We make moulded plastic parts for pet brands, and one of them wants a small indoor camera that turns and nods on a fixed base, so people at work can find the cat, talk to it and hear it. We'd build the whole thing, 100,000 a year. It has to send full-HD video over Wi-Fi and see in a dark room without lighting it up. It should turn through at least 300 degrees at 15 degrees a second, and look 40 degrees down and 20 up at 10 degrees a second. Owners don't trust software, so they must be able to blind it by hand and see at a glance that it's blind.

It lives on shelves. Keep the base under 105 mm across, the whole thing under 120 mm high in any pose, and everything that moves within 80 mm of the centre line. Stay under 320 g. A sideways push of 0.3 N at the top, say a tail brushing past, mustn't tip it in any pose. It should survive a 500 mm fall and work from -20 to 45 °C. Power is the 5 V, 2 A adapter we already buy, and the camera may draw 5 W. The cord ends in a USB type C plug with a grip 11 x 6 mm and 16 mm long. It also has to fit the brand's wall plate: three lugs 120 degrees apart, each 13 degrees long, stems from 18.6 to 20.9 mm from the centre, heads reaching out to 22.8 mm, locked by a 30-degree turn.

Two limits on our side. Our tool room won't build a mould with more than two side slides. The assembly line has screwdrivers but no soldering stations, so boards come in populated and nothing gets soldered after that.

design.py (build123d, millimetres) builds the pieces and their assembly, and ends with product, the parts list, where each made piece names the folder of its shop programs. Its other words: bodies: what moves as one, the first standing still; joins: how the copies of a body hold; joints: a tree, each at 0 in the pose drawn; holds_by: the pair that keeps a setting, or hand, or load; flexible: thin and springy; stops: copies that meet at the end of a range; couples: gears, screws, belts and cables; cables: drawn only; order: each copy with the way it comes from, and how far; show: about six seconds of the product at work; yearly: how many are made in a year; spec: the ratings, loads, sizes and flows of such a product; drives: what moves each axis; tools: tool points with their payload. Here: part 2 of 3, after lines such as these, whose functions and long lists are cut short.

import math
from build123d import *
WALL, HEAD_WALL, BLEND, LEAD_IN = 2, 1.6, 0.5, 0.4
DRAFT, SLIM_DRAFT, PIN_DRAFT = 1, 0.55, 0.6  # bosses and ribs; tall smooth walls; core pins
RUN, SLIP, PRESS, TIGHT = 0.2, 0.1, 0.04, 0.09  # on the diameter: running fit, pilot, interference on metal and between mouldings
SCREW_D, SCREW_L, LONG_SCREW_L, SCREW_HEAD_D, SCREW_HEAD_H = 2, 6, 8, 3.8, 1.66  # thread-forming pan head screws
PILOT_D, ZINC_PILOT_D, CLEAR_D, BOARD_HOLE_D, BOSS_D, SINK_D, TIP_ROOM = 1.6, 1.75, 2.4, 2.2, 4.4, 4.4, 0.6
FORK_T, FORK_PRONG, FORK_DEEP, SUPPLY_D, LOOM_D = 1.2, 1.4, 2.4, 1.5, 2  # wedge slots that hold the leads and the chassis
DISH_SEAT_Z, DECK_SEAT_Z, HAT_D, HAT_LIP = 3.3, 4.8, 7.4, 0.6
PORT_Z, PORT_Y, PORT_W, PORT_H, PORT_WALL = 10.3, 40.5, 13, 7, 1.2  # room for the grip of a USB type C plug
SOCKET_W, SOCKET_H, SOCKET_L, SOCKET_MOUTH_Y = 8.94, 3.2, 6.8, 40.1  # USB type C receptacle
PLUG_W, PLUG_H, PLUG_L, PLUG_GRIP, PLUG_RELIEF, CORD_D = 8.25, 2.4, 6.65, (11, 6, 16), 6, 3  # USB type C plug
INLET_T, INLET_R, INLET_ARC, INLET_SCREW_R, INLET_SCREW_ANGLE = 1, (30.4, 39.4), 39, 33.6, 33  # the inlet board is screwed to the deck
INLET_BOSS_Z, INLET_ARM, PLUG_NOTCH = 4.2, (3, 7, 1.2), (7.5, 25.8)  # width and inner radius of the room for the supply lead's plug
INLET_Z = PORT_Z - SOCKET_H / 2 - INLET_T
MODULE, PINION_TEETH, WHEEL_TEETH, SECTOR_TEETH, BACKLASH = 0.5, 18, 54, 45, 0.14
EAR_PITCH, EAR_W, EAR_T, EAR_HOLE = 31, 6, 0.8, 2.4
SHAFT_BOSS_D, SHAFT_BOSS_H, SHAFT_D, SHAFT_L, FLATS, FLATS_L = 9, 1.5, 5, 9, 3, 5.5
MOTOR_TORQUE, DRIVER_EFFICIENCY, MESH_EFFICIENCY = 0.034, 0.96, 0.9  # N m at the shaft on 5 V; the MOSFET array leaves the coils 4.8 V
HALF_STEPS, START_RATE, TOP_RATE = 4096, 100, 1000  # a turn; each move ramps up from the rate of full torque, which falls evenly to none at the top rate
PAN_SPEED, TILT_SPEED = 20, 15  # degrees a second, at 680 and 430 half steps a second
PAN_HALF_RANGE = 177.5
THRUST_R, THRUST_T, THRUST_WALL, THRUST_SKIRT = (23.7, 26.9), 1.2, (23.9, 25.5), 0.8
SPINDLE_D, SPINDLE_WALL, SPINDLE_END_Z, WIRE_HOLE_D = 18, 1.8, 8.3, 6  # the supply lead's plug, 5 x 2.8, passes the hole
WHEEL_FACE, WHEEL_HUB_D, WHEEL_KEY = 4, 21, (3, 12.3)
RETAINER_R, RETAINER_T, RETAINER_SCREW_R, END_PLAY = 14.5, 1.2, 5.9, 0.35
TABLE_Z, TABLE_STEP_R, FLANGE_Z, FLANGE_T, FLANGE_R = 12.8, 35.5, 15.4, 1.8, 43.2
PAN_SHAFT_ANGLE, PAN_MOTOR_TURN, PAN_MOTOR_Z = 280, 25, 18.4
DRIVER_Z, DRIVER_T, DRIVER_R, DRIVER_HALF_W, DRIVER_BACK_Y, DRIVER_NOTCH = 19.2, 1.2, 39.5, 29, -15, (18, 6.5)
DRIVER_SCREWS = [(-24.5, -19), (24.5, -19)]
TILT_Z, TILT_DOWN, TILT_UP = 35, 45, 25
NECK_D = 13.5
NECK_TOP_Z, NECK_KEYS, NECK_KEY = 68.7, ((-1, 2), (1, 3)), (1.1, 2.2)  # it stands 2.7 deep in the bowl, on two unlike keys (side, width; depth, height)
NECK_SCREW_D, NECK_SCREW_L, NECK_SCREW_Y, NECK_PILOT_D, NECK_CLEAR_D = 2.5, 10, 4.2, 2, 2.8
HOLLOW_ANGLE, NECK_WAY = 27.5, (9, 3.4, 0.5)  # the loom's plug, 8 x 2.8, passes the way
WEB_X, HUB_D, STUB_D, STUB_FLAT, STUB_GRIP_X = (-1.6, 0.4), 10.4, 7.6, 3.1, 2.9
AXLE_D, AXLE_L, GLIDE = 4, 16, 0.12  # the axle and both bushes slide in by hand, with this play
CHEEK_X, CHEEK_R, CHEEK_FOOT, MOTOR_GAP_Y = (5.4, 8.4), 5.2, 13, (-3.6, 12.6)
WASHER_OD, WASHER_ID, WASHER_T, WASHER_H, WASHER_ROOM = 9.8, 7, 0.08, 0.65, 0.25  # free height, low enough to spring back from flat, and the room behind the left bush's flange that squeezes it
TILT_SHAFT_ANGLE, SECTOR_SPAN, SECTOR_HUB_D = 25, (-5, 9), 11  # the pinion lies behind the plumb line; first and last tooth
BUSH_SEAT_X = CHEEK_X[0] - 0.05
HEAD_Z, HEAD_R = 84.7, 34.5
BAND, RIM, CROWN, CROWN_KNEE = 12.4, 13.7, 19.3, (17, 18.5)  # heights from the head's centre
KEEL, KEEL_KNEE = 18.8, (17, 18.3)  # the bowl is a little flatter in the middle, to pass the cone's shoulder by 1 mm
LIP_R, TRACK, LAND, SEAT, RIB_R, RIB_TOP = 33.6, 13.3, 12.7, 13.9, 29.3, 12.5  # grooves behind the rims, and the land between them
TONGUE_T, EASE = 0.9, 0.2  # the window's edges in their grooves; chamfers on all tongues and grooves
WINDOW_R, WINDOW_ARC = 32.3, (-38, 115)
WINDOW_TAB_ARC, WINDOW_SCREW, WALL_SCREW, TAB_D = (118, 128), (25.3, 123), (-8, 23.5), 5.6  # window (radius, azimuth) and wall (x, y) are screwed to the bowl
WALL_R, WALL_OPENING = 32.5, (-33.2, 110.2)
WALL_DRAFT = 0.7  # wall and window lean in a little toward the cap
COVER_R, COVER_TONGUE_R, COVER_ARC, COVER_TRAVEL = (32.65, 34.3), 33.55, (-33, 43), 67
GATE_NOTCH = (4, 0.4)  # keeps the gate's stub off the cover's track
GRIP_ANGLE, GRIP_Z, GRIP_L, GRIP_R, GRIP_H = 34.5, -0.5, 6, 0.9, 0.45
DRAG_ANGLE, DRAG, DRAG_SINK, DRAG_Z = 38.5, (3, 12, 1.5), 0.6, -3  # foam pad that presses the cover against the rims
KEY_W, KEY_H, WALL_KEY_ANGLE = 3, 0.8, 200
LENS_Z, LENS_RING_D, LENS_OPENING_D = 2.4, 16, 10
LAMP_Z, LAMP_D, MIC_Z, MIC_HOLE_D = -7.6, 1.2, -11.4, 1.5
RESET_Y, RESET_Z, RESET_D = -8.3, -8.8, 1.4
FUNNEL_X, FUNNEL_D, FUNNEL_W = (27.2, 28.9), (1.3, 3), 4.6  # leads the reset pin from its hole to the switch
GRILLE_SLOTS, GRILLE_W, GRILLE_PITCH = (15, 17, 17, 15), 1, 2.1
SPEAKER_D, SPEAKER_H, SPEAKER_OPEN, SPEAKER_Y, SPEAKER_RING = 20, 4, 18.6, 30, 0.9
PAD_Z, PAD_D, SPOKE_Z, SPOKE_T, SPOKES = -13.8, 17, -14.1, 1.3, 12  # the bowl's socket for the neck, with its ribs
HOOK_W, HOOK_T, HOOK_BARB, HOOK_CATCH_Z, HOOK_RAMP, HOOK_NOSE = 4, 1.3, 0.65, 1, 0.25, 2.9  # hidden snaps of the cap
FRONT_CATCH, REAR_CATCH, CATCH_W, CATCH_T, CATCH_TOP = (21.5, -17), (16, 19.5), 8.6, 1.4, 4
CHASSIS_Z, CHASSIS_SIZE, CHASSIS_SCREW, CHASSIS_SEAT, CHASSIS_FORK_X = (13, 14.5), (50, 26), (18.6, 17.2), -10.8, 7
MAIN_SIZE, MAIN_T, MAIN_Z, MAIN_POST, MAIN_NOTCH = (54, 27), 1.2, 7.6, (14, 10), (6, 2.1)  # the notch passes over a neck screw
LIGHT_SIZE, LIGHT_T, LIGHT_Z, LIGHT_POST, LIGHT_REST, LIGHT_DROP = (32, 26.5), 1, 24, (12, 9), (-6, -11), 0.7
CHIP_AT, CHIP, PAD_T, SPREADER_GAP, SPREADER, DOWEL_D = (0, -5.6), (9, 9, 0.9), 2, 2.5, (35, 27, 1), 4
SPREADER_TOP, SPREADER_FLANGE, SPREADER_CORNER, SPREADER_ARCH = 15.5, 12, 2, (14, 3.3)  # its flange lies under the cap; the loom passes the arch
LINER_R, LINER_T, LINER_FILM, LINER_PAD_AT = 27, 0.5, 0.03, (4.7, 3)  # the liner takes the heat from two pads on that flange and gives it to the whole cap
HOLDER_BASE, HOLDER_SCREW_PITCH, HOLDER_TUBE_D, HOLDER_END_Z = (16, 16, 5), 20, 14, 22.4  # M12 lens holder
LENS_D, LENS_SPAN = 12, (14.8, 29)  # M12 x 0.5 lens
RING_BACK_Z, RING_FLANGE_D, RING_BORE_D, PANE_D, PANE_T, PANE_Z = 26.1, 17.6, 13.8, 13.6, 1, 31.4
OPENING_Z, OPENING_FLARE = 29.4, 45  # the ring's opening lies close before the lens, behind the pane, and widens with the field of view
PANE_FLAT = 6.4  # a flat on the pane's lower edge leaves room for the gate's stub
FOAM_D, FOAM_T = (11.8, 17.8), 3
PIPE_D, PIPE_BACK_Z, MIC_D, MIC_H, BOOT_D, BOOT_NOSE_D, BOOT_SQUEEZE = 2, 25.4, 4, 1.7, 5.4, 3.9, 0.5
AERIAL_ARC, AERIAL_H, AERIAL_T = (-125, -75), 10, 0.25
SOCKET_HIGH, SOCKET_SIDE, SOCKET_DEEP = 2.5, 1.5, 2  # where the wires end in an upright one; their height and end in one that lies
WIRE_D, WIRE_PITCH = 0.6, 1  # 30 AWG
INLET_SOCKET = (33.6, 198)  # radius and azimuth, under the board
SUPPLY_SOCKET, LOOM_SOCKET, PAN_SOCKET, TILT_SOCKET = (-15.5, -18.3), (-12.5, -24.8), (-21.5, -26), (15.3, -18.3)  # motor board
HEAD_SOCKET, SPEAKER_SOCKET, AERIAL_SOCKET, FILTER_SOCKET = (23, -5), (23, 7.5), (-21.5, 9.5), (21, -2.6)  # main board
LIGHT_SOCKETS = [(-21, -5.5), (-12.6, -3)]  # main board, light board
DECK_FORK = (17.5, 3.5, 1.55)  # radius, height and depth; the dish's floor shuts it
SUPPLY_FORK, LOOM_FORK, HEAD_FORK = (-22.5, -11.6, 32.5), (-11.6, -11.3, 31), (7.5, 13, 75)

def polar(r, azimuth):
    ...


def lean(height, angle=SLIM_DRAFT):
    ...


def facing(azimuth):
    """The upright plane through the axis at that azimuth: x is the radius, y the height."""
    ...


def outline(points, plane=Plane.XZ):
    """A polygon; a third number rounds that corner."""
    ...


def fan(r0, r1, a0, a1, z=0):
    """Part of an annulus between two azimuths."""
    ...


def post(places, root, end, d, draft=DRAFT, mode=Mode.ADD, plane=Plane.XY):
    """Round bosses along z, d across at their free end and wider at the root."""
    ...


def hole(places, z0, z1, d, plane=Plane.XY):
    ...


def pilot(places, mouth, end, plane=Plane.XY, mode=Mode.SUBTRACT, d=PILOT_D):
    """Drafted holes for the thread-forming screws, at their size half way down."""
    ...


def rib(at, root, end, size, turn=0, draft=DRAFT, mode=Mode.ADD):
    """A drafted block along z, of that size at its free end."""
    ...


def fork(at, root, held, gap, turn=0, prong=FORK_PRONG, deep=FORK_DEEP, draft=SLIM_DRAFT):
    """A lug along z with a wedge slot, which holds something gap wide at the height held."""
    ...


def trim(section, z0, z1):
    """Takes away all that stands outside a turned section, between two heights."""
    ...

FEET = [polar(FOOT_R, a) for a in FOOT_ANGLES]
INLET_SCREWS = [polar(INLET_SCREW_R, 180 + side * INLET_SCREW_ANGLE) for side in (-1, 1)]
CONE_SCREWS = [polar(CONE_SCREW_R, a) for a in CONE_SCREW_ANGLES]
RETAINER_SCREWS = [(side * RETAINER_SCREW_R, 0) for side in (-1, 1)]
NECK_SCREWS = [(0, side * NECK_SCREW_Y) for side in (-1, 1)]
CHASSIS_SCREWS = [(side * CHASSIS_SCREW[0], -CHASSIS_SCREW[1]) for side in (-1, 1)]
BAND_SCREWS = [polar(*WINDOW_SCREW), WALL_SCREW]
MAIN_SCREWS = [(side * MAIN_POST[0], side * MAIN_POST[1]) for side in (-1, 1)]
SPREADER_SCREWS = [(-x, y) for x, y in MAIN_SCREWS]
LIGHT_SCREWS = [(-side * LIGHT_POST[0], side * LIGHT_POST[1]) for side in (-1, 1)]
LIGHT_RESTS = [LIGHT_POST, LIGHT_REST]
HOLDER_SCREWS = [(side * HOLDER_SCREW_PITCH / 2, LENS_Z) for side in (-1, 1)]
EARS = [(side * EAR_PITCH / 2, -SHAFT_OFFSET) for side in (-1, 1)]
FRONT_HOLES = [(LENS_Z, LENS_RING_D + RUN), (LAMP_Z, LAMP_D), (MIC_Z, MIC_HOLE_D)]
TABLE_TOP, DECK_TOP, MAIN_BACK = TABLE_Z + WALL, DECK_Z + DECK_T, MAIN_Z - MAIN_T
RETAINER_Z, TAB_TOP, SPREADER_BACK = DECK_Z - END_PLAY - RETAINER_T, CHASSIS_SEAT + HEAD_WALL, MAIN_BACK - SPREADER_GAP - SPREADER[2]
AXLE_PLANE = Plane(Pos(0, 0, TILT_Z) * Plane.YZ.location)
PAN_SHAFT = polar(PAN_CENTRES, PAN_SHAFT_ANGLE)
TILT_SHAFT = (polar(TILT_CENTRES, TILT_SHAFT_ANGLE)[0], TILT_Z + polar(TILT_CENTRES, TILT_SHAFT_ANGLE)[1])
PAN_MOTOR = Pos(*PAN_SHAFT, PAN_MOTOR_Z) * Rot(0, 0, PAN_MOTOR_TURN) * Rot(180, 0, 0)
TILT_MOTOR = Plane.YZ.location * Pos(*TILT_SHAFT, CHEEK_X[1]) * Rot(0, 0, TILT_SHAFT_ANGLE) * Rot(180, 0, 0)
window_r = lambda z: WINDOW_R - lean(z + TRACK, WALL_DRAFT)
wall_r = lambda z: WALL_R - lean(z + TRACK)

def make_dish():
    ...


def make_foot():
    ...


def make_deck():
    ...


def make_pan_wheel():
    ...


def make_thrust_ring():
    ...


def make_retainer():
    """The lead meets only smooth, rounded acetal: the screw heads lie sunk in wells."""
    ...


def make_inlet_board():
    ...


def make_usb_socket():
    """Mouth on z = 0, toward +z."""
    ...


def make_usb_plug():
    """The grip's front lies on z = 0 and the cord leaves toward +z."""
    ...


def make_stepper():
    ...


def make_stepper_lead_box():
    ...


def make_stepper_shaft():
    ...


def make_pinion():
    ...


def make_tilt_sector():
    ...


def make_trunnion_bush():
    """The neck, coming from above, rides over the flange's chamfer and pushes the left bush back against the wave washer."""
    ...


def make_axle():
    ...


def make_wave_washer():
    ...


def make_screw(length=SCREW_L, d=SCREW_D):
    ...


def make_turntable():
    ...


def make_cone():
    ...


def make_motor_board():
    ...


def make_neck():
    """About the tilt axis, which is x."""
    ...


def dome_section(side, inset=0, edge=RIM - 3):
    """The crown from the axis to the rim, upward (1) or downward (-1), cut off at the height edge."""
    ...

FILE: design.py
def shell_section(side):
    """Section of cap and bowl: the dome, the rib, the window's groove, the land, and the track of cover and wall. Each edge has a lead-in."""
    rib_r, track_r = window_r(side * TRACK) - HEAD_WALL - SLIP, window_r(side * TRACK) + SLIP
    land_r = rib_r + TONGUE_T + 2 * SLIP
    edge = [(0, CROWN), (RIB_R - 0.1, CROWN), (RIB_R, RIB_TOP), (RIB_R, 0), (0, 0)]
    grooves = [(RIB_R - 1, RIB_TOP), (rib_r - LEAD_IN, RIB_TOP), (rib_r, RIB_TOP + LEAD_IN), (rib_r, SEAT), (land_r, SEAT), (land_r, LAND + EASE), (land_r + EASE, LAND),
               (track_r - EASE, LAND), (track_r, LAND + EASE), (track_r, TRACK), (LIP_R, TRACK), (LIP_R, BAND + EASE), (LIP_R + EASE, BAND), (LIP_R + EASE, 0), (RIB_R - 1, 0)]
    turned = lambda points: outline([(r, side * z) for r, z in points])
    return dome_section(side, 0, BAND) - (dome_section(side, HEAD_WALL) & turned(edge)) - turned(grooves)


def make_head_bowl():
    with BuildPart() as bowl:
        # ribbed socket for the neck, screw bosses, the loom's fork and the catches of the cap, trimmed inside the skin
        post([(0, 0)], -CROWN, PAD_Z, PAD_D)
        for k in range(SPOKES // 2):
            rib((0, 0), -CROWN, SPOKE_Z, (2 * RIB_R + 0.6, SPOKE_T), (k + 0.5) * 360 / SPOKES, SLIM_DRAFT)
        fork(HEAD_FORK[:2], -CROWN, HEAD_FORK[2] - HEAD_Z, LOOM_D, 90)
        post(CHASSIS_SCREWS + BAND_SCREWS, -CROWN, CHASSIS_SEAT, BOSS_D)
        for side in (-1, 1):
            rib((side * (REAR_CATCH[0] + CATCH_T / 2 + 0.05), REAR_CATCH[1]), -CROWN, CATCH_TOP, (CATCH_T, CATCH_W), draft=SLIM_DRAFT)
            for edge in (-1, 1):
                rib((side * (REAR_CATCH[0] - 0.5), REAR_CATCH[1] + edge * (CATCH_W - SPOKE_T) / 2), -CROWN, HOOK_CATCH_Z, (3, SPOKE_T), draft=SLIM_DRAFT)
        trim(dome_section(-1, HEAD_WALL / 2, -BAND), -CROWN - 2, 0)
        revolve(shell_section(-1), Axis.Z)
        for side in (-1, 1):
            with Locations((side * REAR_CATCH[0], REAR_CATCH[1], HOOK_CATCH_Z)):
                Box(5, HOOK_W + 0.6, HOOK_NOSE + 0.8, align=(Align.CENTER, Align.CENTER, Align.MAX), mode=Mode.SUBTRACT)
        # the socket with its lead-in and keys, the neck's screws and the wire way
        seat = NECK_TOP_Z - HEAD_Z
        hole([(0, 0)], -CROWN, seat, NECK_D + GLIDE)
        post([(0, 0)], -KEEL, LEAD_IN - KEEL, NECK_D + GLIDE, 40, Mode.SUBTRACT)
        for side, wide in NECK_KEYS:
            rib((side * NECK_D / 2, 0), seat, seat - NECK_KEY[1] + LEAD_IN, (2 * NECK_KEY[0], wide), draft=0)
            rib((side * NECK_D / 2, 0), seat - NECK_KEY[1] + LEAD_IN, seat - NECK_KEY[1], (2 * NECK_KEY[0] - LEAD_IN, wide - LEAD_IN), draft=26)
        hole(NECK_SCREWS, seat, PAD_Z, NECK_CLEAR_D)
        with BuildSketch(Plane.XY.offset(seat)):
            RectangleRounded(*NECK_WAY)
        extrude(amount=CROWN, mode=Mode.SUBTRACT)
        pilot(CHASSIS_SCREWS + BAND_SCREWS, CHASSIS_SEAT, TAB_TOP - SCREW_L - TIP_ROOM)
        # stops at both ends of the window and a key for the wall, all out of the cover's way; a gap in the rib for the microphone's boot
        beyond = math.degrees((SPOKE_T / 2 + SLIP) / WINDOW_R)
        for a in (WINDOW_ARC[0] - beyond, WINDOW_TAB_ARC[1] + beyond):
            rib(polar(WINDOW_R - HEAD_WALL + TONGUE_T / 2, a), -SEAT, -LAND - EASE - SLIP, (SPOKE_T, TONGUE_T + 4 * SLIP), a, 0)
        rib(polar(LIP_R - 0.4, WALL_KEY_ANGLE), -TRACK, KEY_H - TRACK, (KEY_W, 1.4), WALL_KEY_ANGLE, 0)
        rib((0, -RIB_R - 0.5), -SEAT, 0, (BOOT_NOSE_D + 1.6, 3), draft=0, mode=Mode.SUBTRACT)
    return bowl.part


def hook_section(catch_x, side):
    """A snap arm in the xz plane, whose barb points outward under the catch at catch_x; its ramp lets go when the cap is prised up."""
    face, tip, barb = -0.1, HOOK_CATCH_Z - HOOK_NOSE, HOOK_CATCH_Z + 0.05 - HOOK_RAMP
    back = lambda z: face - HOOK_T - lean(z - tip, 0.7)
    points = [(back(CROWN), CROWN), (HOOK_BARB + 0.3, CROWN), (HOOK_BARB + 0.1, BAND - 0.6), (face, BAND - 1.4), (face, barb + HOOK_RAMP),
              (HOOK_BARB, barb), (HOOK_BARB, barb - 0.5), (face - 0.4, tip), (back(tip), tip)]
    return [(side * (catch_x + x), z) for x, z in points]


def make_cap():
    with BuildPart() as cap:
        for (x, y), side in ((catch, side) for catch in (FRONT_CATCH, REAR_CATCH) for side in (-1, 1)):
            with BuildPart():
                extrude(outline(hook_section(x, side), Plane.XZ.offset(-y)), HOOK_W, both=True)
                rib((side * x, y), CROWN + 1, HOOK_CATCH_Z - HOOK_NOSE - 1, (8, HOOK_W), draft=SLIM_DRAFT, mode=Mode.INTERSECT)
        for side in (-1, 1):  # these steady the chassis by its upper edge
            fork((side * CHASSIS_FORK_X, -sum(CHASSIS_Z) / 2), CROWN, CHASSIS_SIZE[1] / 2 - 0.5, CHASSIS_Z[1] - CHASSIS_Z[0] + RUN, 90)
        trim(dome_section(1, HEAD_WALL / 2, -BAND), 0, CROWN + 2)
        revolve(shell_section(1), Axis.Z)
    return cap.part


def liner_cuts():
    """Centre and size of the openings for the cap's forks and snap arms, which also place the liner."""
    forks = [((side * CHASSIS_FORK_X, -sum(CHASSIS_Z) / 2), (2.2, 5.6)) for side in (-1, 1)]
    return forks + [((side * (x + 3.8), y + math.copysign(2.2, y)), (12, HOOK_W + 5.6)) for x, y in (FRONT_CATCH, REAR_CATCH) for side in (-1, 1)]


def make_cap_liner():
    with BuildPart() as liner:
        revolve(dome_section(1, HEAD_WALL + LINER_FILM) - dome_section(1, HEAD_WALL + LINER_FILM + LINER_T), Axis.Z)
        with BuildSketch():
            Circle(LINER_R)
            for at, size in liner_cuts():
                with Locations(at):
                    RectangleRounded(*size, BLEND, mode=Mode.SUBTRACT)
        extrude(amount=CROWN, mode=Mode.INTERSECT)
    return liner.part


def opening(a0, a1, bottom=-SEAT - 0.6):
    """The drafted wedge that is taken out of a ring between two azimuths."""
    sections = []
    for z, more in ((bottom, 0), (SEAT + 1, math.degrees(lean(SEAT + 1 - bottom) / WINDOW_R))):
        sections.append(fan(RIB_R - 4, HEAD_R + 2, a0 - more, a1 + more, z))
    with BuildPart() as wedge:
        loft(sections, ruled=True)
    return wedge.part


def sound_slots():
    with BuildSketch(Plane.XZ.offset(-SPEAKER_Y - 1)) as slots:
        for long, place in zip(GRILLE_SLOTS, GridLocations(0, GRILLE_PITCH, 1, len(GRILLE_SLOTS)).local_locations):
            with Locations(place):
                SlotOverall(long, GRILLE_W)
    return slots.sketch


def make_head_wall():
    tongue_r, top_r, high = LIP_R - SLIP, HEAD_R - lean(2 * BAND, WALL_DRAFT), TRACK - 0.05
    with BuildPart() as wall:
        # the foot and the speaker's ring, trimmed inside the wall
        with BuildSketch(Plane.XY.offset(CHASSIS_SEAT)):
            with Locations(WALL_SCREW):
                Circle(TAB_D / 2)
                Rectangle(TAB_D, HEAD_R, align=(Align.CENTER, Align.MIN))
                Circle(CLEAR_D / 2, mode=Mode.SUBTRACT)
        extrude(amount=HEAD_WALL)
        post([(0, 0)], -HEAD_R, 2 - SPEAKER_Y, SPEAKER_D + 2 * SPEAKER_RING + RUN, plane=Plane.XZ)
        post([(0, 0)], -BAND, BAND, 2 * WALL_R + 1.5, 0, Mode.INTERSECT)
        post([(0, 0)], -SPEAKER_Y, -HEAD_R, SPEAKER_OPEN, mode=Mode.SUBTRACT, plane=Plane.XZ)
        hole([(0, 0)], -SPEAKER_Y, 0, SPEAKER_D + RUN, Plane.XZ)
        revolve(outline([(WALL_R, -high), (tongue_r - EASE, -high), (tongue_r, EASE - high), (tongue_r, -BAND), (HEAD_R, -BAND), (top_r, BAND), (tongue_r, BAND),
                         (tongue_r, high - EASE), (tongue_r - EASE, high), (wall_r(TRACK), high)]), Axis.Z)
        add(opening(*WALL_OPENING), mode=Mode.SUBTRACT)
        rib(polar(WALL_R, WALL_KEY_ANGLE), -SEAT, -BAND, (KEY_W + RUN, 3), WALL_KEY_ANGLE, 0, Mode.SUBTRACT)
        extrude(sound_slots(), -6, mode=Mode.SUBTRACT)
    return wall.part


def make_window():
    high, shoulder = SEAT - 0.05, LAND - SLIP
    with BuildPart() as window:
        edges = []
        for side in (-1, 1):  # each edge ends in a tongue
            inner = window_r(side * high) - HEAD_WALL
            edges.append([(r, side * z) for r, z in ((inner, high), (inner + TONGUE_T - EASE, high), (inner + TONGUE_T, high - EASE), (inner + TONGUE_T, shoulder),
                                                     (window_r(side * shoulder), shoulder))])
        revolve(outline(edges[0] + edges[1][::-1]), Axis.Z)
        # behind the wall, the right end runs on as a low tail, which carries the tab for the screw
        extrude(fan(RIB_R, HEAD_R, WINDOW_TAB_ARC[1], WINDOW_ARC[0] + 355, -SEAT), 2 * SEAT, dir=(0, 0, 1), mode=Mode.SUBTRACT)
        add(opening(WINDOW_TAB_ARC[1] + 10, WINDOW_ARC[0] + 360), mode=Mode.SUBTRACT)
        add(opening(WINDOW_ARC[1], WINDOW_TAB_ARC[1] + 10, TAB_TOP), mode=Mode.SUBTRACT)
        with BuildSketch(Plane.XY.offset(CHASSIS_SEAT)):
            add(fan(WINDOW_SCREW[0], WINDOW_R - HEAD_WALL / 2, *WINDOW_TAB_ARC))
            with Locations(BAND_SCREWS[0]):
                Circle(TAB_D / 2)
                Circle(CLEAR_D / 2, mode=Mode.SUBTRACT)
        extrude(amount=HEAD_WALL, dir=(0, 0, 1))
        rib(polar(WINDOW_R - DRAG_SINK + 1, DRAG_ANGLE), SEAT, -SEAT, (DRAG[0] + 0.2, 2), DRAG_ANGLE, WALL_DRAFT, Mode.SUBTRACT)  # bed of the cover's pad
        for z, d in FRONT_HOLES:
            hole([(0, z)], 0, HEAD_R, d, Plane.XZ)
        hole([(RESET_Y, RESET_Z)], 0, HEAD_R, RESET_D, Plane.YZ)
    return window.part


def make_privacy_cover():
    """Centred on the front."""
    half, shoulder, tongue = (COVER_ARC[1] - COVER_ARC[0]) / 2, BAND - 0.15, TRACK - SLIP
    grip_r, grip_angle = COVER_R[1] + GRIP_H - GRIP_R, GRIP_ANGLE - sum(COVER_ARC) / 2
    with BuildPart() as cover:
        upper = [(COVER_R[1], shoulder, 0.3), (COVER_TONGUE_R, shoulder), (COVER_TONGUE_R, tongue - EASE), (COVER_TONGUE_R - EASE, tongue), (COVER_R[0], tongue)]
        revolve(outline(upper + [(r, -z, *round_) for r, z, *round_ in upper[::-1]], facing(-half)), Axis.Z, 2 * half)
        chamfer(cover.edges().filter_by(Axis.Z).group_by(SortBy.LENGTH)[-1], LEAD_IN)  # both ends lead in, on the inside
        rib((0, -COVER_TONGUE_R), TRACK, tongue - GATE_NOTCH[1], (GATE_NOTCH[0], 4), draft=30, mode=Mode.SUBTRACT)
        # finger rib
        with BuildSketch(facing(grip_angle)) as grip:
            with Locations((grip_r, GRIP_Z)):
                SlotOverall(GRIP_L + 0.3, 2 * GRIP_R, rotation=90)
                Rectangle(GRIP_R, 2 * GRIP_L, align=(Align.MIN, Align.CENTER), mode=Mode.INTERSECT)
        revolve(grip.sketch, Axis((*polar(grip_r, grip_angle), 0), (0, 0, 1)))
    return cover.part


def make_cover_pad():
    with BuildPart() as pad:
        with BuildSketch():
            RectangleRounded(*DRAG[:2], 0.5)
        extrude(amount=DRAG[2])
    return pad.part


def make_lens_ring():
    upright = Plane.XZ
    with BuildPart() as ring:
        # flange and front are curved like the window
        post([(0, 0)], HEAD_R, RING_BACK_Z, RING_FLANGE_D - 0.2)
        post([(0, 0)], -BAND, BAND, 2 * (window_r(LENS_Z + RING_FLANGE_D / 2) - HEAD_WALL - 0.02), 0, Mode.INTERSECT, upright)
        post([(0, 0)], RING_BACK_Z + 1, HEAD_R, LENS_RING_D, 0)
        post([(0, 0)], -BAND, BAND, 2 * window_r(LENS_Z + LENS_RING_D / 2), 0, Mode.INTERSECT, upright)
        # room for the lens, the flared opening, and the recess for the pane
        post([(0, 0)], RING_BACK_Z, OPENING_Z, RING_BORE_D, mode=Mode.SUBTRACT)
        post([(0, 0)], PANE_Z - PANE_T, OPENING_Z, LENS_OPENING_D, OPENING_FLARE, Mode.SUBTRACT)
        post([(0, 0)], HEAD_R, PANE_Z - PANE_T, PANE_D + 2 * RUN, mode=Mode.SUBTRACT)
    return ring.part


def make_lens_pane():
    with BuildPart() as pane:
        with BuildSketch():
            Circle(PANE_D / 2)
            split(bisect_by=Plane.XZ.offset(PANE_FLAT), keep=Keep.BOTTOM)
        extrude(amount=PANE_T)
    return pane.part


def make_light_pipe():
    shoulder = window_r(LAMP_Z) - HEAD_WALL - 0.05
    with BuildPart() as pipe:
        post([(0, 0)], shoulder, PIPE_BACK_Z, PIPE_D - 0.2)
        post([(0, 0)], shoulder, window_r(LAMP_Z) - 0.05, LAMP_D - SLIP, 0)
    return pipe.part


def make_light_barrier():
    with BuildPart() as foam:
        with BuildSketch():
            Circle(FOAM_D[1] / 2)
            Circle(FOAM_D[0] / 2, mode=Mode.SUBTRACT)
        extrude(amount=FOAM_T)
    return foam.part


def make_microphone_boot():
    long, grip_r = window_r(MIC_Z) - HEAD_WALL - LIGHT_Z + BOOT_SQUEEZE, 0.94 * MIC_D / 2  # stretched over the microphone
    with BuildPart() as boot:
        revolve(outline([(grip_r, 0), (BOOT_D / 2, 0), (BOOT_D / 2 - 0.05, MIC_H + 0.9), (BOOT_NOSE_D / 2, MIC_H + 1.7), (BOOT_NOSE_D / 2 - 0.1, long),
                         (MIC_HOLE_D / 2 + 0.1, long), (MIC_HOLE_D / 2 + 0.3, MIC_H + 0.9), (grip_r, MIC_H + 0.1)]), Axis.Z)
    return boot.part


def make_microphone():
    with BuildPart() as mic:
        post([(0, 0)], 0, MIC_H, MIC_D, 0)
        hole([(0, 0)], MIC_H - 0.3, MIC_H, 0.8)
    return mic.part


def funnel_arm():
    """Its outline in x and z, from the funnel's outer face round the chassis's edge and back."""
    (back, front), edge, low = CHASSIS_Z, CHASSIS_SIZE[0] / 2, -RESET_Y - FUNNEL_W / 2
    return [(FUNNEL_X[1], low), (FUNNEL_X[1] - 0.05, 1 - RESET_Y), (edge + 1.4, front), (edge - 1, front), (edge - 1, back), (edge + 0.3, back),
            (FUNNEL_X[0], 1.3 - RESET_Y), (FUNNEL_X[0] + 0.05, low)]


def funnel(mode):
    taper = math.degrees(math.atan2((FUNNEL_D[1] - FUNNEL_D[0]) / 2, FUNNEL_X[1] - FUNNEL_X[0]))
    post([(RESET_Z, -RESET_Y)], FUNNEL_X[1], FUNNEL_X[0], FUNNEL_D[0], taper, mode, Plane.YZ)


def make_chassis():
    back, front = CHASSIS_Z
    spreader_z = MAIN_BACK - SPREADER_GAP
    with BuildPart() as chassis:
        with BuildSketch(Plane.XY.offset(back)):
            with Locations((0, -1)):
                RectangleRounded(CHASSIS_SIZE[0], CHASSIS_SIZE[1] - 2, 2)
            with Locations((0, 1)):
                RectangleRounded(2 * MAIN_POST[0] + 7, CHASSIS_SIZE[1] - 2, 2)
            with Locations((0, LENS_Z)):
                Circle(HOLDER_TUBE_D / 2 + 0.4, mode=Mode.SUBTRACT)
            with Locations((-CHASSIS_SIZE[0] / 2, LIGHT_SOCKETS[0][1])):  # way for the light board's loom
                RectangleRounded(19, 4.6, 1, mode=Mode.SUBTRACT)
        extrude(amount=front - back)
        # behind: main board and spreader
        post(MAIN_SCREWS, back, MAIN_Z, BOSS_D)
        post(SPREADER_SCREWS, back, MAIN_Z, DOWEL_D + 1.6)
        post(SPREADER_SCREWS, MAIN_Z, spreader_z, DOWEL_D - 0.1, DRAFT)
        pilot(MAIN_SCREWS, MAIN_Z, back)
        pilot(SPREADER_SCREWS, spreader_z, back)
        # in front: light board
        post(LIGHT_SCREWS, front, LIGHT_Z - LIGHT_T, BOSS_D - 0.2)
        post(LIGHT_RESTS, front, LIGHT_Z - LIGHT_T, 2.6)
        pilot(LIGHT_SCREWS, LIGHT_Z - LIGHT_T, front + 1.5)
        # catches of the cap
        for side in (-1, 1):
            rib((side * (FRONT_CATCH[0] + CATCH_T / 2), (HOOK_CATCH_Z + CATCH_TOP) / 2), front, HOOK_W / 2 - FRONT_CATCH[1], (CATCH_T - 0.05, CATCH_TOP - HOOK_CATCH_Z - 0.05), draft=SLIM_DRAFT)
        # feet with their gussets
        for x, y in CHASSIS_SCREWS:
            rib((x, CHASSIS_SEAT + HEAD_WALL / 2), front, -y + 3.2, (6, HEAD_WALL - 0.1), draft=SLIM_DRAFT)
            rib((x + math.copysign(3.1, x), CHASSIS_SEAT + 1.8), front, -y + 0.5, (1.1, 2.6))
        hole([(x, -y) for x, y in CHASSIS_SCREWS], -CHASSIS_SEAT - 3, -CHASSIS_SEAT + 1, CLEAR_D, Plane.XZ)
        # funnel for the reset pin, on an arm that reaches round the main board's edge
        with BuildPart():
            extrude(outline(funnel_arm(), Plane.XZ.offset(-RESET_Z)), FUNNEL_W, both=True)
            rib((FUNNEL_X[0], RESET_Z), front, -RESET_Y - FUNNEL_W / 2, (10, FUNNEL_W), draft=SLIM_DRAFT, mode=Mode.INTERSECT)
        funnel(Mode.SUBTRACT)
    return chassis.part


def make_main_board():
    with BuildPart() as board:
        with BuildSketch():
            RectangleRounded(*MAIN_SIZE, 1.5)
            with Locations((0, -MAIN_SIZE[1] / 2)):
                RectangleRounded(MAIN_NOTCH[0], 2 * MAIN_NOTCH[1], 1, mode=Mode.SUBTRACT)
        extrude(amount=MAIN_T)
        hole(MAIN_SCREWS + HOLDER_SCREWS, 0, MAIN_T, BOARD_HOLE_D)
        hole(SPREADER_SCREWS, 0, MAIN_T, DOWEL_D + RUN)
    return board.part


def make_light_board():
    with BuildPart() as board:
        with BuildSketch():
            with Locations((0, -LIGHT_DROP)):
                RectangleRounded(*LIGHT_SIZE, 1.5)
            with Locations((0, LENS_Z)):
                Circle(LENS_D / 2 + 0.5, mode=Mode.SUBTRACT)
        extrude(amount=LIGHT_T)
        hole(LIGHT_SCREWS, 0, LIGHT_T, BOARD_HOLE_D)
    return board.part


def make_processor():
    with BuildPart() as chip:
        Box(*CHIP, align=(Align.CENTER, Align.CENTER, Align.MIN))
    return chip.part


def make_thermal_pad():
    with BuildPart() as pad:
        with BuildSketch():
            RectangleRounded(*CHIP[:2], 0.5)
        extrude(amount=PAD_T)
    return pad.part


def make_heat_spreader():
    """The flange is bent toward -z, on a radius of one thickness."""
    (wide, high, t), tip = SPREADER, -SPREADER_FLANGE
    section = [(-high / 2, 0), (SPREADER_TOP - t, 0, t), (SPREADER_TOP - t, tip), (SPREADER_TOP, tip), (SPREADER_TOP, t, 2 * t), (-high / 2, t)]
    with BuildPart() as spreader:
        extrude(outline(section, Plane.YZ), wide / 2, both=True)
        fillet([*spreader.edges().filter_by(Axis.Z).group_by(Axis.Y)[0], *spreader.edges().filter_by(Axis.Y).group_by(Axis.Z)[0]], SPREADER_CORNER)
        with BuildSketch():
            with Locations((0, -high / 2)):
                RectangleRounded(SPREADER_ARCH[0], 2 * SPREADER_ARCH[1], SPREADER_CORNER)
        extrude(amount=t, mode=Mode.SUBTRACT)
        fillet(spreader.edges().filter_by(Axis.Z).group_by(Axis.Y)[0].sort_by_distance((0, 0, 0))[:2], t)
        hole(SPREADER_SCREWS, 0, t, CLEAR_D)
    return spreader.part


def make_lens_holder():
    """The base stands on z = 0, over the sensor."""
    ears, high = [(x, 0) for x, _ in HOLDER_SCREWS], HOLDER_BASE[2]
    with BuildPart() as holder:
        with BuildSketch():
            RectangleRounded(*HOLDER_BASE[:2], 1)
            SlotCenterToCenter(HOLDER_SCREW_PITCH, 4)
            with Locations((0, -HOLDER_BASE[1] / 2)):  # solenoid of the infrared filter
                RectangleRounded(11, 9, 1)
        extrude(amount=high)
        post([(0, 0)], high, HOLDER_END_Z - MAIN_Z, HOLDER_TUBE_D, 0)
        rib((0, 0), 0, 2.2, (HOLDER_BASE[0] - 2, HOLDER_BASE[1] - 2), draft=0, mode=Mode.SUBTRACT)
        hole([(0, 0)], 0, high, 7)
        hole([(0, 0)], high, HOLDER_END_Z, LENS_D)
        hole(ears, 0, high, PILOT_D)
    return holder.part


def make_lens():
    long = LENS_SPAN[1] - LENS_SPAN[0]
    with BuildPart() as lens:
        post([(0, 0)], 0, long, LENS_D, 0)
        chamfer(lens.edges().group_by(Axis.Z)[-1], 0.4)
        post([(0, 0)], long, long - 1, 7, 45, Mode.SUBTRACT)
        with Locations((0, 0, long - 7.1)):
            Sphere(7, arc_size1=59)  # front element
    return lens.part


def make_speaker():
    """The rim's front lies on z = 0; the sound goes toward +z."""
    r = SPEAKER_D / 2
    with BuildPart() as speaker:
        revolve(outline([(0, -0.5), (3.6, -1.2), (r - 2.4, -0.3), (r - 1.6, -0.3), (r - 1.6, 0), (r, 0), (r, -1), (r - 1.9, -1), (r - 2.3, -2.5), (r / 2, -2.5),
                         (r / 2, -SPEAKER_H), (0, -SPEAKER_H)]), Axis.Z)
    return speaker.part


def make_aerial():
    ends = [(wall_r(z) - 0.02, z) for z in (-AERIAL_H / 2, AERIAL_H / 2)]
    with BuildPart() as aerial:
        revolve(outline([*ends, *[(r - AERIAL_T, z) for r, z in ends[::-1]]], facing(AERIAL_ARC[0])), Axis.Z, AERIAL_ARC[1] - AERIAL_ARC[0])
    return aerial.part


# ---- places of the copies
HEAD = Pos(0, 0, HEAD_Z)
FORWARD = HEAD * Plane.XZ.location
AXLE = AXLE_PLANE.location
OVER = Rot(180, 0, 0)
REARWARD = Rot(-90, 0, 0)
PAN_PINION = PAN_MOTOR * Rot(0, 0, PAN_MOTOR_TURN - PAN_SHAFT_ANGLE + 90 + 180 / PINION_TEETH - (PAN_SHAFT_ANGLE - 90) % (360 / WHEEL_TEETH) * WHEEL_TEETH / PINION_TEETH)
TILT_PINION = TILT_MOTOR * Rot(0, 0, 90 + 180 / PINION_TEETH - TILT_SHAFT_ANGLE % (360 / SECTOR_TEETH) * SECTOR_TEETH / PINION_TEETH)
DRAG_BED = HEAD * Rot(0, 0, DRAG_ANGLE) * Pos(0, DRAG_SINK - window_r(DRAG_Z), DRAG_Z) * Rot(90 - WALL_DRAFT, 0, 0)

if __name__ == "__main__":
    screw, long_screw, neck_screw = make_screw(), make_screw(LONG_SCREW_L), make_screw(NECK_SCREW_L, NECK_SCREW_D)
    foot, bush, thermal_pad = make_foot(), make_trunnion_bush(), make_thermal_pad()
    stepper, lead_box, shaft, pinion = make_stepper(), make_stepper_lead_box(), make_stepper_shaft(), make_pinion()
    assembly = Compound(children=[
        Location() * make_dish(),  # Dish-1
        *[Pos(*at, 0) * foot for at in FEET],  # Foot
        Location() * make_deck(),  # Deck-1
        Pos(0, 0, DECK_TOP) * make_pan_wheel(),  # Pan wheel-1
        Pos(0, 0, TABLE_Z - THRUST_T) * make_thrust_ring(),  # Thrust ring-1
        Pos(0, 0, INLET_Z) * make_inlet_board(),  # Inlet board-1
        Pos(0, SOCKET_MOUTH_Y, PORT_Z) * REARWARD * make_usb_socket(),  # USB socket-1
        Pos(0, PORT_Y + 0.05, PORT_Z) * REARWARD * make_usb_plug(),  # Cord plug-1
        Location() * make_turntable(),  # Turntable-1
        Pos(0, 0, RETAINER_Z) * make_retainer(),  # Retainer-1
        Location() * make_cone(),  # Cone-1

        Pos(0, 0, DRIVER_Z) * make_motor_board(),  # Motor board-1
        *[place * stepper for place in (PAN_MOTOR, TILT_MOTOR)],  # Stepper motor
        *[place * lead_box for place in (PAN_MOTOR, TILT_MOTOR)],  # Stepper lead box
        *[place * shaft for place in (PAN_PINION, TILT_PINION)],  # Stepper shaft
        *[place * Pos(0, 0, SHAFT_L - FLATS_L) * pinion for place in (PAN_PINION, TILT_PINION)],  # Pinion
        AXLE * Pos(0, 0, WASHER_ROOM - BUSH_SEAT_X) * Rot(0, 180, 0) * bush,  # Trunnion bush-1
        AXLE * Pos(0, 0, BUSH_SEAT_X) * bush,  # Trunnion bush-2
        AXLE * Pos(0, 0, (WASHER_ROOM - WASHER_H - BUSH_SEAT_X - CHEEK_X[0]) / 2) * make_wave_washer(),  # Wave washer-1
        AXLE * Pos(0, 0, -AXLE_L / 2) * make_axle(),  # Tilt axle-1
        Pos(0, 0, TILT_Z) * make_neck(),  # Neck-1
        AXLE * Pos(0, 0, WEB_X[1]) * Rot(0, 0, -90) * make_tilt_sector(),  # Tilt sector-1
        HEAD * make_head_bowl(),  # Head bowl-1
        HEAD * make_head_wall(),  # Head wall-1
        HEAD * make_window(),  # Window-1
        HEAD * make_cap(),  # Cap-1
        HEAD * make_cap_liner(),  # Cap liner-1
        HEAD * Rot(0, 0, sum(COVER_ARC) / 2) * make_privacy_cover(),  # Privacy cover-1
        DRAG_BED * make_cover_pad(),  # Cover pad-1
        FORWARD * Pos(0, LENS_Z) * make_lens_ring(),  # Lens ring-1
        FORWARD * Pos(0, LENS_Z, PANE_Z - PANE_T) * make_lens_pane(),  # Lens pane-1
        FORWARD * Pos(0, LAMP_Z) * make_light_pipe(),  # Light pipe-1
        FORWARD * make_chassis(),  # Head chassis-1
        FORWARD * Pos(0, 0, MAIN_BACK) * make_main_board(),  # Main board-1
        FORWARD * Pos(*CHIP_AT, MAIN_BACK - CHIP[2]) * make_processor(),  # Processor-1
        FORWARD * Pos(*CHIP_AT, MAIN_BACK - CHIP[2] - PAD_T) * thermal_pad,  # Thermal pad-1
        HEAD * Pos(-LINER_PAD_AT[0], LINER_PAD_AT[1], SPREADER_TOP) * thermal_pad,  # Thermal pad-2
        HEAD * Pos(*LINER_PAD_AT, SPREADER_TOP) * thermal_pad,  # Thermal pad-3
        FORWARD * Pos(0, 0, SPREADER_BACK) * make_heat_spreader(),  # Heat spreader-1
        FORWARD * Pos(0, LENS_Z, MAIN_Z) * make_lens_holder(),  # Lens holder-1
        FORWARD * Pos(0, LENS_Z, LENS_SPAN[0]) * make_lens(),  # Lens-1
        FORWARD * Pos(0, 0, LIGHT_Z - LIGHT_T) * make_light_board(),  # Light board-1
        FORWARD * Pos(0, LENS_Z, LIGHT_Z) * make_light_barrier(),  # Light barrier-1
        FORWARD * Pos(0, MIC_Z, LIGHT_Z) * make_microphone(),  # Microphone-1
        FORWARD * Pos(0, MIC_Z, LIGHT_Z) * make_microphone_boot(),  # Microphone boot-1
        HEAD * Pos(0, SPEAKER_Y) * REARWARD * make_speaker(),  # Speaker-1
        HEAD * make_aerial(),  # Aerial-1
        *[Pos(*at, DISH_SEAT_Z) * OVER * screw for at in FEET],  # Screw
        *[Pos(*at, INLET_Z + INLET_T) * screw for at in INLET_SCREWS],  # Screw
        *[Pos(*at, SPINDLE_END_Z - RETAINER_T) * OVER * screw for at in RETAINER_SCREWS],  # Screw
        *[place * Pos(*at, -EAR_T) * OVER * screw for place in (PAN_MOTOR, TILT_MOTOR) for at in EARS],  # Screw
        *[Pos(*at, DRIVER_Z + DRIVER_T) * screw for at in DRIVER_SCREWS],  # Screw
        *[HEAD * Pos(*at, TAB_TOP) * screw for at in CHASSIS_SCREWS],  # Screw
        *[FORWARD * Pos(*at, MAIN_BACK) * OVER * screw for at in HOLDER_SCREWS + MAIN_SCREWS],  # Screw
        *[FORWARD * Pos(*at, SPREADER_BACK) * OVER * screw for at in SPREADER_SCREWS],  # Screw
        *[FORWARD * Pos(*at, LIGHT_Z) * screw for at in LIGHT_SCREWS],  # Screw
        *[HEAD * Pos(*at, TAB_TOP) * screw for at in BAND_SCREWS],  # Screw
        *[Pos(*at, FLANGE_Z + FLANGE_T) * OVER * long_screw for at in CONE_SCREWS],  # Long screw
        *[HEAD * Pos(*at, PAD_Z) * neck_screw for at in NECK_SCREWS],  # Neck screw
    ])

copies = lambda name, first, last=None: [f"{name}-{k}" for k in range(first, (last or first) + 1)]
made = lambda folder, material="ABS", finish="#1c1c1e plastic": {"folder": folder, "material": material, "finish": finish}
put = lambda names, way, travel=40: {"put": names.split(", ") if isinstance(names, str) else names, "from": way, "travel": travel}
UP, DOWN, FRONT, BACK, LEFT, RIGHT = [0, 0, 1], [0, 0, -1], [0, -1, 0], [0, 1, 0], [-1, 0, 0], [1, 0, 0]
STEPPER = "geared stepper 24BYJ48, 5 V, 50 ohm, 1:64, 0.034 N m, can 24 mm, shaft 5 mm"
PAN_RATIO, TILT_RATIO = WHEEL_TEETH / PINION_TEETH, SECTOR_TEETH / PINION_TEETH
CORD_Y, DRIVER_MOUTH = PORT_Y + PLUG_GRIP[2] + PLUG_RELIEF, DRIVER_Z + DRIVER_T + SOCKET_HIGH
PHASES = "red orange yellow pink blue"
INWARD = (*polar(-1, INLET_SOCKET[1]), 0)
forward = lambda x, y, z: (x, -z, HEAD_Z + y)
on_motor = lambda place, *at: tuple((place * Pos(*at)).position)


def joint_torque(ratio, speed=0):
    """N m at a joint that turns at so many degrees a second."""
    rate = max(speed * ratio * HALF_STEPS / 360, START_RATE)
    return round(MOTOR_TORQUE * DRIVER_EFFICIENCY * (TOP_RATE - rate) / (TOP_RATE - START_RATE) * ratio * MESH_EFFICIENCY, 3)


def cable(d, finish, *points):
    return {"d": d, "finish": finish, "through": [[body, [round(v, 2) for v in at], list(way)] for body, at, way in points]}


def lead(colours, rows, *points, jacket="pvc", contacts=None):
    """One wire a colour. They run as a round bundle, and at both ends they spread along the plug's row; contacts gives their ways in a last plug that has one empty."""
    count, across, frames, wires = len(colours.split()), Vector(rows[0]), [], []
    ends = (range(count), contacts or range(count))
    ways = [Vector(way).normalized() for _, _, way in points]
    for last, way in zip(ways[:1] + ways, ways):
        across -= (last + way) * across.dot(way) / (1 + last.dot(way))  # turns with the bundle, without twisting
        frames.append((across, way.cross(across)))
    for k, colour in enumerate(colours.split()):
        turn, radius = math.pi * (1 + 2 * k / count), WIRE_D / 2 / math.sin(math.pi / count)
        steps = [(u * math.cos(turn) + v * math.sin(turn)) * radius for u, v in frames]
        steps[0], steps[-1] = (Vector(row) * WIRE_PITCH * (end[k] - end[-1] / 2) for row, end in zip(rows, ends))
        wires.append(cable(WIRE_D, f"{colour} {jacket}", *[(body, Vector(at) + step, way) for (body, at, way), step in zip(points, steps)]))
    return wires


def stepper_group(k):
    out = list(((PAN_MOTOR, TILT_MOTOR)[k - 1] * Pos(0, 0, 1)).position - (PAN_MOTOR, TILT_MOTOR)[k - 1].position)
    return {"group": f"drive {k}", "steps": [{"put": [f"Stepper motor-{k}", f"Stepper lead box-{k}", f"Stepper shaft-{k}"]}, put(f"Pinion-{k}", [round(v) for v in out], 10)]}


product = {
    "name": "Pan-tilt pet camera robot",
    "yearly": 100000,
    "pieces": {
        "Dish": made("dish"),
        "Foot": made("foot", "rubber EPDM", "dark grey rubber"),
        "Deck": made("deck", "zinc", "zinc"),
        "Pan wheel": made("pan_wheel", "acetal (POM)", "white plastic"),
        "Thrust ring": made("thrust_ring", "acetal (POM)", "white plastic"),
        "Retainer": made("retainer", "acetal (POM)", "white plastic"),
        "Turntable": made("turntable"),
        "Cone": made("cone"),
        "Pinion": made("pinion", "PA6", "#e6dfc8 plastic"),
        "Tilt sector": made("tilt_sector", "acetal (POM)", "white plastic"),
        "Trunnion bush": made("trunnion_bush", "acetal (POM)", "white plastic"),
        "Neck": made("neck"),
        "Head bowl": made("head_bowl"),
        "Head wall": made("head_wall"),
        "Cap": made("cap"),
        "Cap liner": made("cap_liner", "aluminium 1050-H14", "black anodised aluminium"),
        # the window's grade is an infrared filter, dyed black with no carbon (Makrolon 2405, colour 450601): over 85% passes at 850 nm
        "Window": made("window", "PC", "#050506 gloss plastic"),
        # the cover's resin is filled with carbon black, and stops infrared as well as light
        "Privacy cover": made("privacy_cover", "PC-ABS", "#070707 gloss plastic"),
        "Cover pad": made("cover_pad", "foam", "black foam"),  # its slick film face isn't drawn
        "Lens ring": made("lens_ring"),
        "Lens pane": made("lens_pane", "acrylic", "clear"),
        "Light pipe": made("light_pipe", "PC", "clear"),
        "Light barrier": made("light_barrier", "foam", "black foam"),
        "Microphone boot": made("microphone_boot", "silicone", "black rubber"),
        "Head chassis": made("chassis", "PC-ABS"),
        "Heat spreader": made("heat_spreader", "aluminium 1050-H14", "black anodised aluminium"),
        "Inlet board": made("inlet_board", "FR4", "green"),
        "Motor board": made("motor_board", "FR4", "green"),
        "Main board": made("main_board", "FR4", "green"),
        "Light board": made("light_board", "FR4", "green"),
        "Stepper motor": {"bought": STEPPER, "material": "zinc steel", "finish": "zinc steel", "grams": 30},
        "Stepper lead box": {"bought": STEPPER, "material": "ABS", "finish": "blue plastic", "grams": 1},
        "Stepper shaft": {"bought": STEPPER, "material": "brass", "finish": "brass", "grams": 2},
        "Tilt axle": {"bought": f"ISO2338 {AXLE_D}x{AXLE_L}"},
        "Wave washer": {"bought": "wave spring washer 7 x 9.8 x 0.08, three waves, 0.65 high, 4 N at 0.25", "material": "spring steel", "finish": "bright steel", "grams": 0.03, "flexible": True},
        "USB socket": {"bought": "USB-C receptacle GCT USB4125, 6 pins, 3 A", "material": "stainless steel 304", "finish": "nickel", "grams": 0.6},
        "Cord plug": {"bought": "USB-C plug, moulded on a braided 3 mm cord from the 5 V 2 A adapter", "material": "pvc", "finish": "black plastic", "grams": 2.5},
        "Processor": {"bought": "camera processor with 64 MB of memory, QFN-64 9 x 9, 0.6 W", "material": "epoxy", "finish": "black plastic", "grams": 0.2},
        "Thermal pad": {"bought": "self-adhesive acrylic thermal pad 9 x 9 x 2, 5 W/mK", "material": "acrylic rubber", "finish": "light blue rubber", "grams": 0.35},
        "Lens holder": {"bought": "M12 lens holder with switched infrared filter, 3.3 V 25 ohm, screws 20 apart", "material": "PC", "finish": "black plastic", "grams": 3.5,
                        "threads": [{"male": False, "d": LENS_D, "pitch": 0.5, "from": [0, 0, HOLDER_END_Z - MAIN_Z], "to": [0, 0, HOLDER_BASE[2]]}]},
        "Lens": {"bought": "M12 x 0.5 camera lens, 3.6 mm, f/2", "material": "glass", "finish": "black glass", "grams": 4,
                 "threads": [{"male": True, "d": LENS_D, "pitch": 0.5, "from": [0, 0, 10], "to": [0, 0, 0]}]},
        "Microphone": {"bought": "electret microphone 4015, 2 V, on pads", "material": "aluminium", "finish": "aluminium", "grams": 0.05},
        "Speaker": {"bought": "small loudspeaker 20 x 4, 8 ohm, 1 W", "material": "zinc steel", "finish": "zinc steel", "grams": 2.6},
        "Aerial": {"bought": "stick-on flexible Wi-Fi aerial, 2.4 and 5 GHz, with U.FL lead", "material": "polyimide", "finish": "#a0621e plastic", "grams": 0.4, "flexible": True},
        "Screw": {"bought": f"TAPPING {SCREW_D}x{SCREW_L}"},
        "Long screw": {"bought": f"TAPPING {SCREW_D}x{LONG_SCREW_L}"},
        "Neck screw": {"bought": f"TAPPING {NECK_SCREW_D}x{NECK_SCREW_L}"},
    },
    "bodies": {
        "base": ["Dish-1"],
        "cone": ["Turntable-1", "Cone-1", "Retainer-1", "Motor board-1", *copies("Stepper motor", 1, 2), *copies("Stepper lead box", 1, 2), *copies("Trunnion bush", 1, 2),
                 "Wave washer-1", "Tilt axle-1", *copies("Screw", 7, 14), *copies("Long screw", 1, 3)],
        "pan pinion": ["Stepper shaft-1", "Pinion-1"],
        "tilt pinion": ["Stepper shaft-2", "Pinion-2"],
        "head": [*(f"{name}-1" for name in ("Neck", "Tilt sector", "Head bowl", "Head wall", "Window", "Cap", "Cap liner", "Cover pad", "Lens ring", "Lens pane",
                                            "Light pipe", "Head chassis", "Main board", "Processor", "Heat spreader", "Lens holder", "Lens", "Light board",
                                            "Light barrier", "Microphone", "Microphone boot", "Speaker", "Aerial")),
                 *copies("Thermal pad", 1, 3), *copies("Screw", 15, 26), *copies("Neck screw", 1, 2)],
        "cover": ["Privacy cover-1"],
    },
    "joins": [
        *[[foot, "Dish-1", "glue"] for foot in copies("Foot", 1, 4)],
        ["USB socket-1", "Inlet board-1", "solder"],
        ["Cord plug-1", "USB socket-1", "press"],  # the socket's springs hold it, and a hand pulls it out
        # none of these press fits relies on its grip: flats and the sector's tail carry the torque, and each piece is shut in along its axis
        *[[f"Pinion-{k}", f"Stepper shaft-{k}", "press"] for k in (1, 2)],
        ["Tilt sector-1", "Neck-1", "press"],
        ["Cap-1", "Head bowl-1", "snap"],
        ["Cap-1", "Head chassis-1", "snap"],
        *[[piece, "Window-1", "glue"] for piece in ("Lens ring-1", "Light pipe-1", "Cover pad-1")],  # adhesive film, and light-cured glue on the pipe: no solvent on PC
        ["Lens pane-1", "Lens ring-1", "glue"],
        ["Speaker-1", "Head wall-1", "glue"],
        ["Aerial-1", "Head wall-1", "glue"],
        ["Processor-1", "Main board-1", "solder"],
        ["Lens-1", "Lens holder-1", "glue"],  # on the thread, once it is focused
        ["Thermal pad-1", "Processor-1", "glue"],
        *[[pad, "Heat spreader-1", "glue"] for pad in copies("Thermal pad", 2, 3)],
        ["Cap liner-1", "Cap-1", "glue"],  # transfer tape
        ["Microphone-1", "Light board-1", "solder"],
        ["Microphone boot-1", "Microphone-1", "press"],
        ["Light barrier-1", "Light board-1", "glue"],
    ],
    "joints": [  # journals, thrust ring and teeth run in silicone grease, which isn't drawn
        {"name": "pan", "type": "hinge", "on": "base", "moves": "cone", "at": [0, 0, DECK_TOP + WHEEL_FACE / 2], "axis": UP, "range": [-PAN_HALF_RANGE, PAN_HALF_RANGE]},
        # without current the stepper's gear train holds the head; the wave washer's drag, 0.006 N m, only calms the backlash; the axle is shut in between the two motors
        {"name": "tilt", "type": "hinge", "on": "cone", "moves": "head", "at": [0, 0, TILT_Z], "axis": RIGHT, "range": [-TILT_UP, TILT_DOWN]},
        {"name": "pan motor", "type": "hinge", "on": "cone", "moves": "pan pinion", "at": [*PAN_SHAFT, PAN_MOTOR_Z], "axis": UP},
        {"name": "tilt motor", "type": "hinge", "on": "cone", "moves": "tilt pinion", "at": [CHEEK_X[1], *TILT_SHAFT], "axis": RIGHT},
        {"name": "privacy cover", "type": "hinge", "on": "head", "moves": "cover", "at": [0, 0, HEAD_Z], "axis": UP, "range": [0, COVER_TRAVEL],
         "holds_by": ["Cover pad-1", "Privacy cover-1"]},
    ],
    "stops": [
        *[{"joint": "pan", "at": at, "between": ["Turntable-1", "Deck-1"]} for at in (-PAN_HALF_RANGE, PAN_HALF_RANGE)],
        *[{"joint": "tilt", "at": at, "between": ["Neck-1", "Turntable-1"]} for at in (-TILT_UP, TILT_DOWN)],
        *[{"joint": "privacy cover", "at": at, "between": ["Privacy cover-1", "Head wall-1"]} for at in (0, COVER_TRAVEL)],
    ],
    "couples": [
        {"follows": "pan motor", "drive": "pan", "ratio": PAN_RATIO, "between": ["Pinion-1", "Pan wheel-1"]},
        {"follows": "tilt motor", "drive": "tilt", "ratio": -TILT_RATIO, "between": ["Pinion-2", "Tilt sector-1"]},
    ],
    "drives": [  # rated: at the full speed, where the tilt lifts 0.024 N m of weight and 0.006 of drag at the most; peak: at the start of a move
        {"joint": joint, "by": [f"Stepper motor-{k}", f"Stepper shaft-{k}"], "rated": joint_torque(ratio, speed), "peak": joint_torque(ratio), "speed": speed, "brake": False}
        for k, joint, ratio, speed in ((1, "pan", PAN_RATIO, PAN_SPEED), (2, "tilt", TILT_RATIO, TILT_SPEED))
    ],
    "tools": [{"on": "Lens-1", "at": [0, -LENS_SPAN[1], HEAD_Z + LENS_Z], "payload_kg": 0}],
    # Rails: 5 V 2 A from the adapter, by the cord to the inlet board (2 A resettable fuse, surge diode), by the supply lead to the motor board, by the loom to the main board.
    #   The main board makes 3.3 V 0.6 A (radio, flash, filter, the ports of processor and sensor), 1.8 V 0.15 A (memory, sensor's core), 1.0 V 0.4 A (core) and 2.8 V 0.04 A (sensor).
    #   These are peaks; the head's lasting draw is 1.5 W by day and 2 W with the lamps on.
    # Pan and tilt motors: 4.8 V 0.19 A each from the TBD62083A on the motor board, by their own leads; a shift register there takes three lines of the loom. They home on the stops.
    # Infrared lamps (two in series, 5 V 0.085 A), status light and microphone: light board, by the light lead. Filter solenoid: DRV8837 on the main board, by the filter lead.
    # Speaker: PAM8302A on the main board, by the speaker lead. Aerial: radio module, by its coaxial lead. The camera has no brake, encoder, fan or stop button.
    # The leads' plugs, and the tape that makes each lead tight in its forks, aren't drawn
    "cables": [
        # cord, up toward the adapter; only its first stretch
        cable(CORD_D, "black fabric", ("base", (0, CORD_Y, PORT_Z), BACK), ("base", (12, 97, 13), (0.7, 0.7, 0.2)), ("base", (49, 110, 24.5), (1, 0, 0.12)),
              ("base", (85, 110, 26.5), (1, 0, 0.25)), ("base", (118, 110, 39), (1, 0, 0.3)), ("base", (148, 110, 48), (1, 0, 0.45))),
        # supply lead, of high-flex wire (25 strands of 0.05 in silicone): through the hollow spindle and round a slack loop, so that 85 mm between its forks share the pan's twist
        *lead("red red black black", ((*polar(1, INLET_SOCKET[1] + 90), 0), RIGHT),
              ("base", (*polar(INLET_SOCKET[0] - SOCKET_DEEP, INLET_SOCKET[1]), INLET_Z - SOCKET_SIDE), INWARD),
              ("base", (*polar(PLUG_NOTCH[1] + 2, INLET_SOCKET[1]), INLET_Z - SOCKET_SIDE - 0.2), INWARD),
              *[("base", (*polar(r, INLET_SOCKET[1]), DECK_FORK[1]), INWARD) for r in (DECK_FORK[0] + 2, 4.5)], ("base", (0, 0, SPINDLE_END_Z), UP),
              ("cone", (0, 0, TABLE_TOP), UP), ("cone", (-2.8, -6, 21.3), (-0.25, -0.9, 0.35)), ("cone", (-4.2, -13.3, 23), (-0.4, -0.9, 0.15)),
              ("cone", (-10, -15.1, 23.6), LEFT), ("cone", (-27, -14.9, 23.8), LEFT), ("cone", (-31.5, -13.2, 28.2), (0, 0.35, 0.94)), ("cone", (-27, *SUPPLY_FORK[1:]), RIGHT),
              ("cone", (SUPPLY_FORK[0] + 1, *SUPPLY_FORK[1:]), RIGHT), ("cone", (-16.2, -16, 31.3), (0.35, -0.8, -0.5)), ("cone", (*SUPPLY_SOCKET, DRIVER_MOUTH + 3), DOWN),
              ("cone", (*SUPPLY_SOCKET, DRIVER_MOUTH), DOWN), jacket="silicone"),
        # loom, in a slack bow beside the hub and through the neck
        *lead("red red black black white yellow green", (RIGHT, DOWN),
              ("cone", (*LOOM_SOCKET, DRIVER_MOUTH), UP), ("cone", (-12, -18.5, 31.6), BACK), ("cone", LOOM_FORK, BACK), ("cone", (-11.8, -7.4, 35.5), UP),
              ("cone", (-12.6, -11, 42.5), (0.35, -0.45, 0.8)), ("head", (-4.4, -2.5, 51), (0.5, 0.45, 0.75)), ("head", (-2.9, 0, 57.5), UP), ("head", (-3.2, 0, 69.8), UP),
              ("head", (-4, 3.4, 73.2), (-0.1, 0.95, 0.3)), ("head", (-1, 10.5, 74.6), (0.7, 0.7, 0.1)), ("head", HEAD_FORK, RIGHT), ("head", forward(*HEAD_SOCKET, -4), FRONT),
              ("head", forward(*HEAD_SOCKET, MAIN_BACK - SOCKET_HIGH), FRONT)),
        # leads of the pan and the tilt motor; the tilt's plug has six ways, and the one beside the red wire is empty
        *lead(PHASES, (UP, BACK),
              ("cone", on_motor(PAN_MOTOR, 6.25, -19.5, -11), (0.9, 0.42, 0.1)), ("cone", (-14.5, 18, 34.6), (0.3, -0.5, 0.8)), ("cone", (-15.5, 8, 39.8), (-0.3, -1, 0)),
              ("cone", (-20.5, -9, 39.4), (-0.15, -1, -0.1)), ("cone", (-21.5, -22.5, 31.5), (0, -0.65, -0.75)), ("cone", (*PAN_SOCKET, DRIVER_MOUTH), DOWN)),
        *lead(PHASES, (LEFT, LEFT),
              ("cone", on_motor(TILT_MOTOR, -6.25, -19.5, -7), (0, -0.9, -0.42)), ("cone", (15.3, -15.5, 32.5), (0, -0.65, -0.75)), ("cone", (*TILT_SOCKET, DRIVER_MOUTH), DOWN),
              contacts=(0, 2, 3, 4, 5)),
        # light lead
        *lead("white grey blue green orange yellow black red", (RIGHT, UP),
              ("head", forward(*LIGHT_SOCKETS[0], MAIN_Z + SOCKET_HIGH), FRONT), ("head", forward(*LIGHT_SOCKETS[0], 16), FRONT),
              ("head", forward(-19.8, -3.8, 20.3), (0.7, -0.65, 0.3)),
              ("head", forward(LIGHT_SOCKETS[1][0] - SOCKET_DEEP, LIGHT_SOCKETS[1][1], LIGHT_Z - LIGHT_T - SOCKET_SIDE), RIGHT)),
        # filter lead
        *lead("red black", (UP, UP), ("head", forward(5.5, -7.6, 10), RIGHT), ("head", forward(FILTER_SOCKET[0] - SOCKET_DEEP, FILTER_SOCKET[1], MAIN_Z + SOCKET_SIDE), RIGHT)),
        # speaker lead
        *lead("red black", (UP, UP), ("head", forward(6, 0, 2.5 - SPEAKER_Y), FRONT), ("head", forward(16, 6, -12), (0.6, -0.8, 0.2)),
              ("head", forward(*SPEAKER_SOCKET, MAIN_BACK - SOCKET_HIGH), FRONT)),
        # coaxial lead of the aerial
        cable(0.8, "grey pvc", ("head", forward(*AERIAL_SOCKET, MAIN_BACK - 1.3), BACK), ("head", forward(-25, 7, -4), (-0.6, 0.6, -0.5)),
              ("head", (*polar(wall_r(0) - AERIAL_T, -105), HEAD_Z + 2), (-0.85, 0.4, -0.3))),
    ],
    "order": [
        {"put": ["Turntable-1"]},
        {"group": "sprung bush", "steps": [{"put": ["Trunnion bush-1"]}, put("Wave washer-1", LEFT, 10)]}, {"put": ["@sprung bush"], "path": [[4, 0, 0], [0, 0, 20]]},
        {"put": ["Trunnion bush-2"], "path": [[-4, 0, 0], [0, 0, 20]]},
        stepper_group(1), put("@drive 1", UP), put(copies("Screw", 9, 10), UP),
        put("Motor board-1", UP), put(copies("Screw", 13, 14), UP),
        {"group": "neck", "steps": [{"put": ["Neck-1"]}, put("Tilt sector-1", RIGHT, 15)]}, put("@neck", UP),
        put("Tilt axle-1", RIGHT),
        stepper_group(2), put("@drive 2", RIGHT), put(copies("Screw", 11, 12), RIGHT),
        put("Cone-1", UP, 60), put(copies("Long screw", 1, 3), DOWN),
        {"group": "inlet", "steps": [{"put": ["Inlet board-1"]}, put("USB socket-1", UP, 10)]},
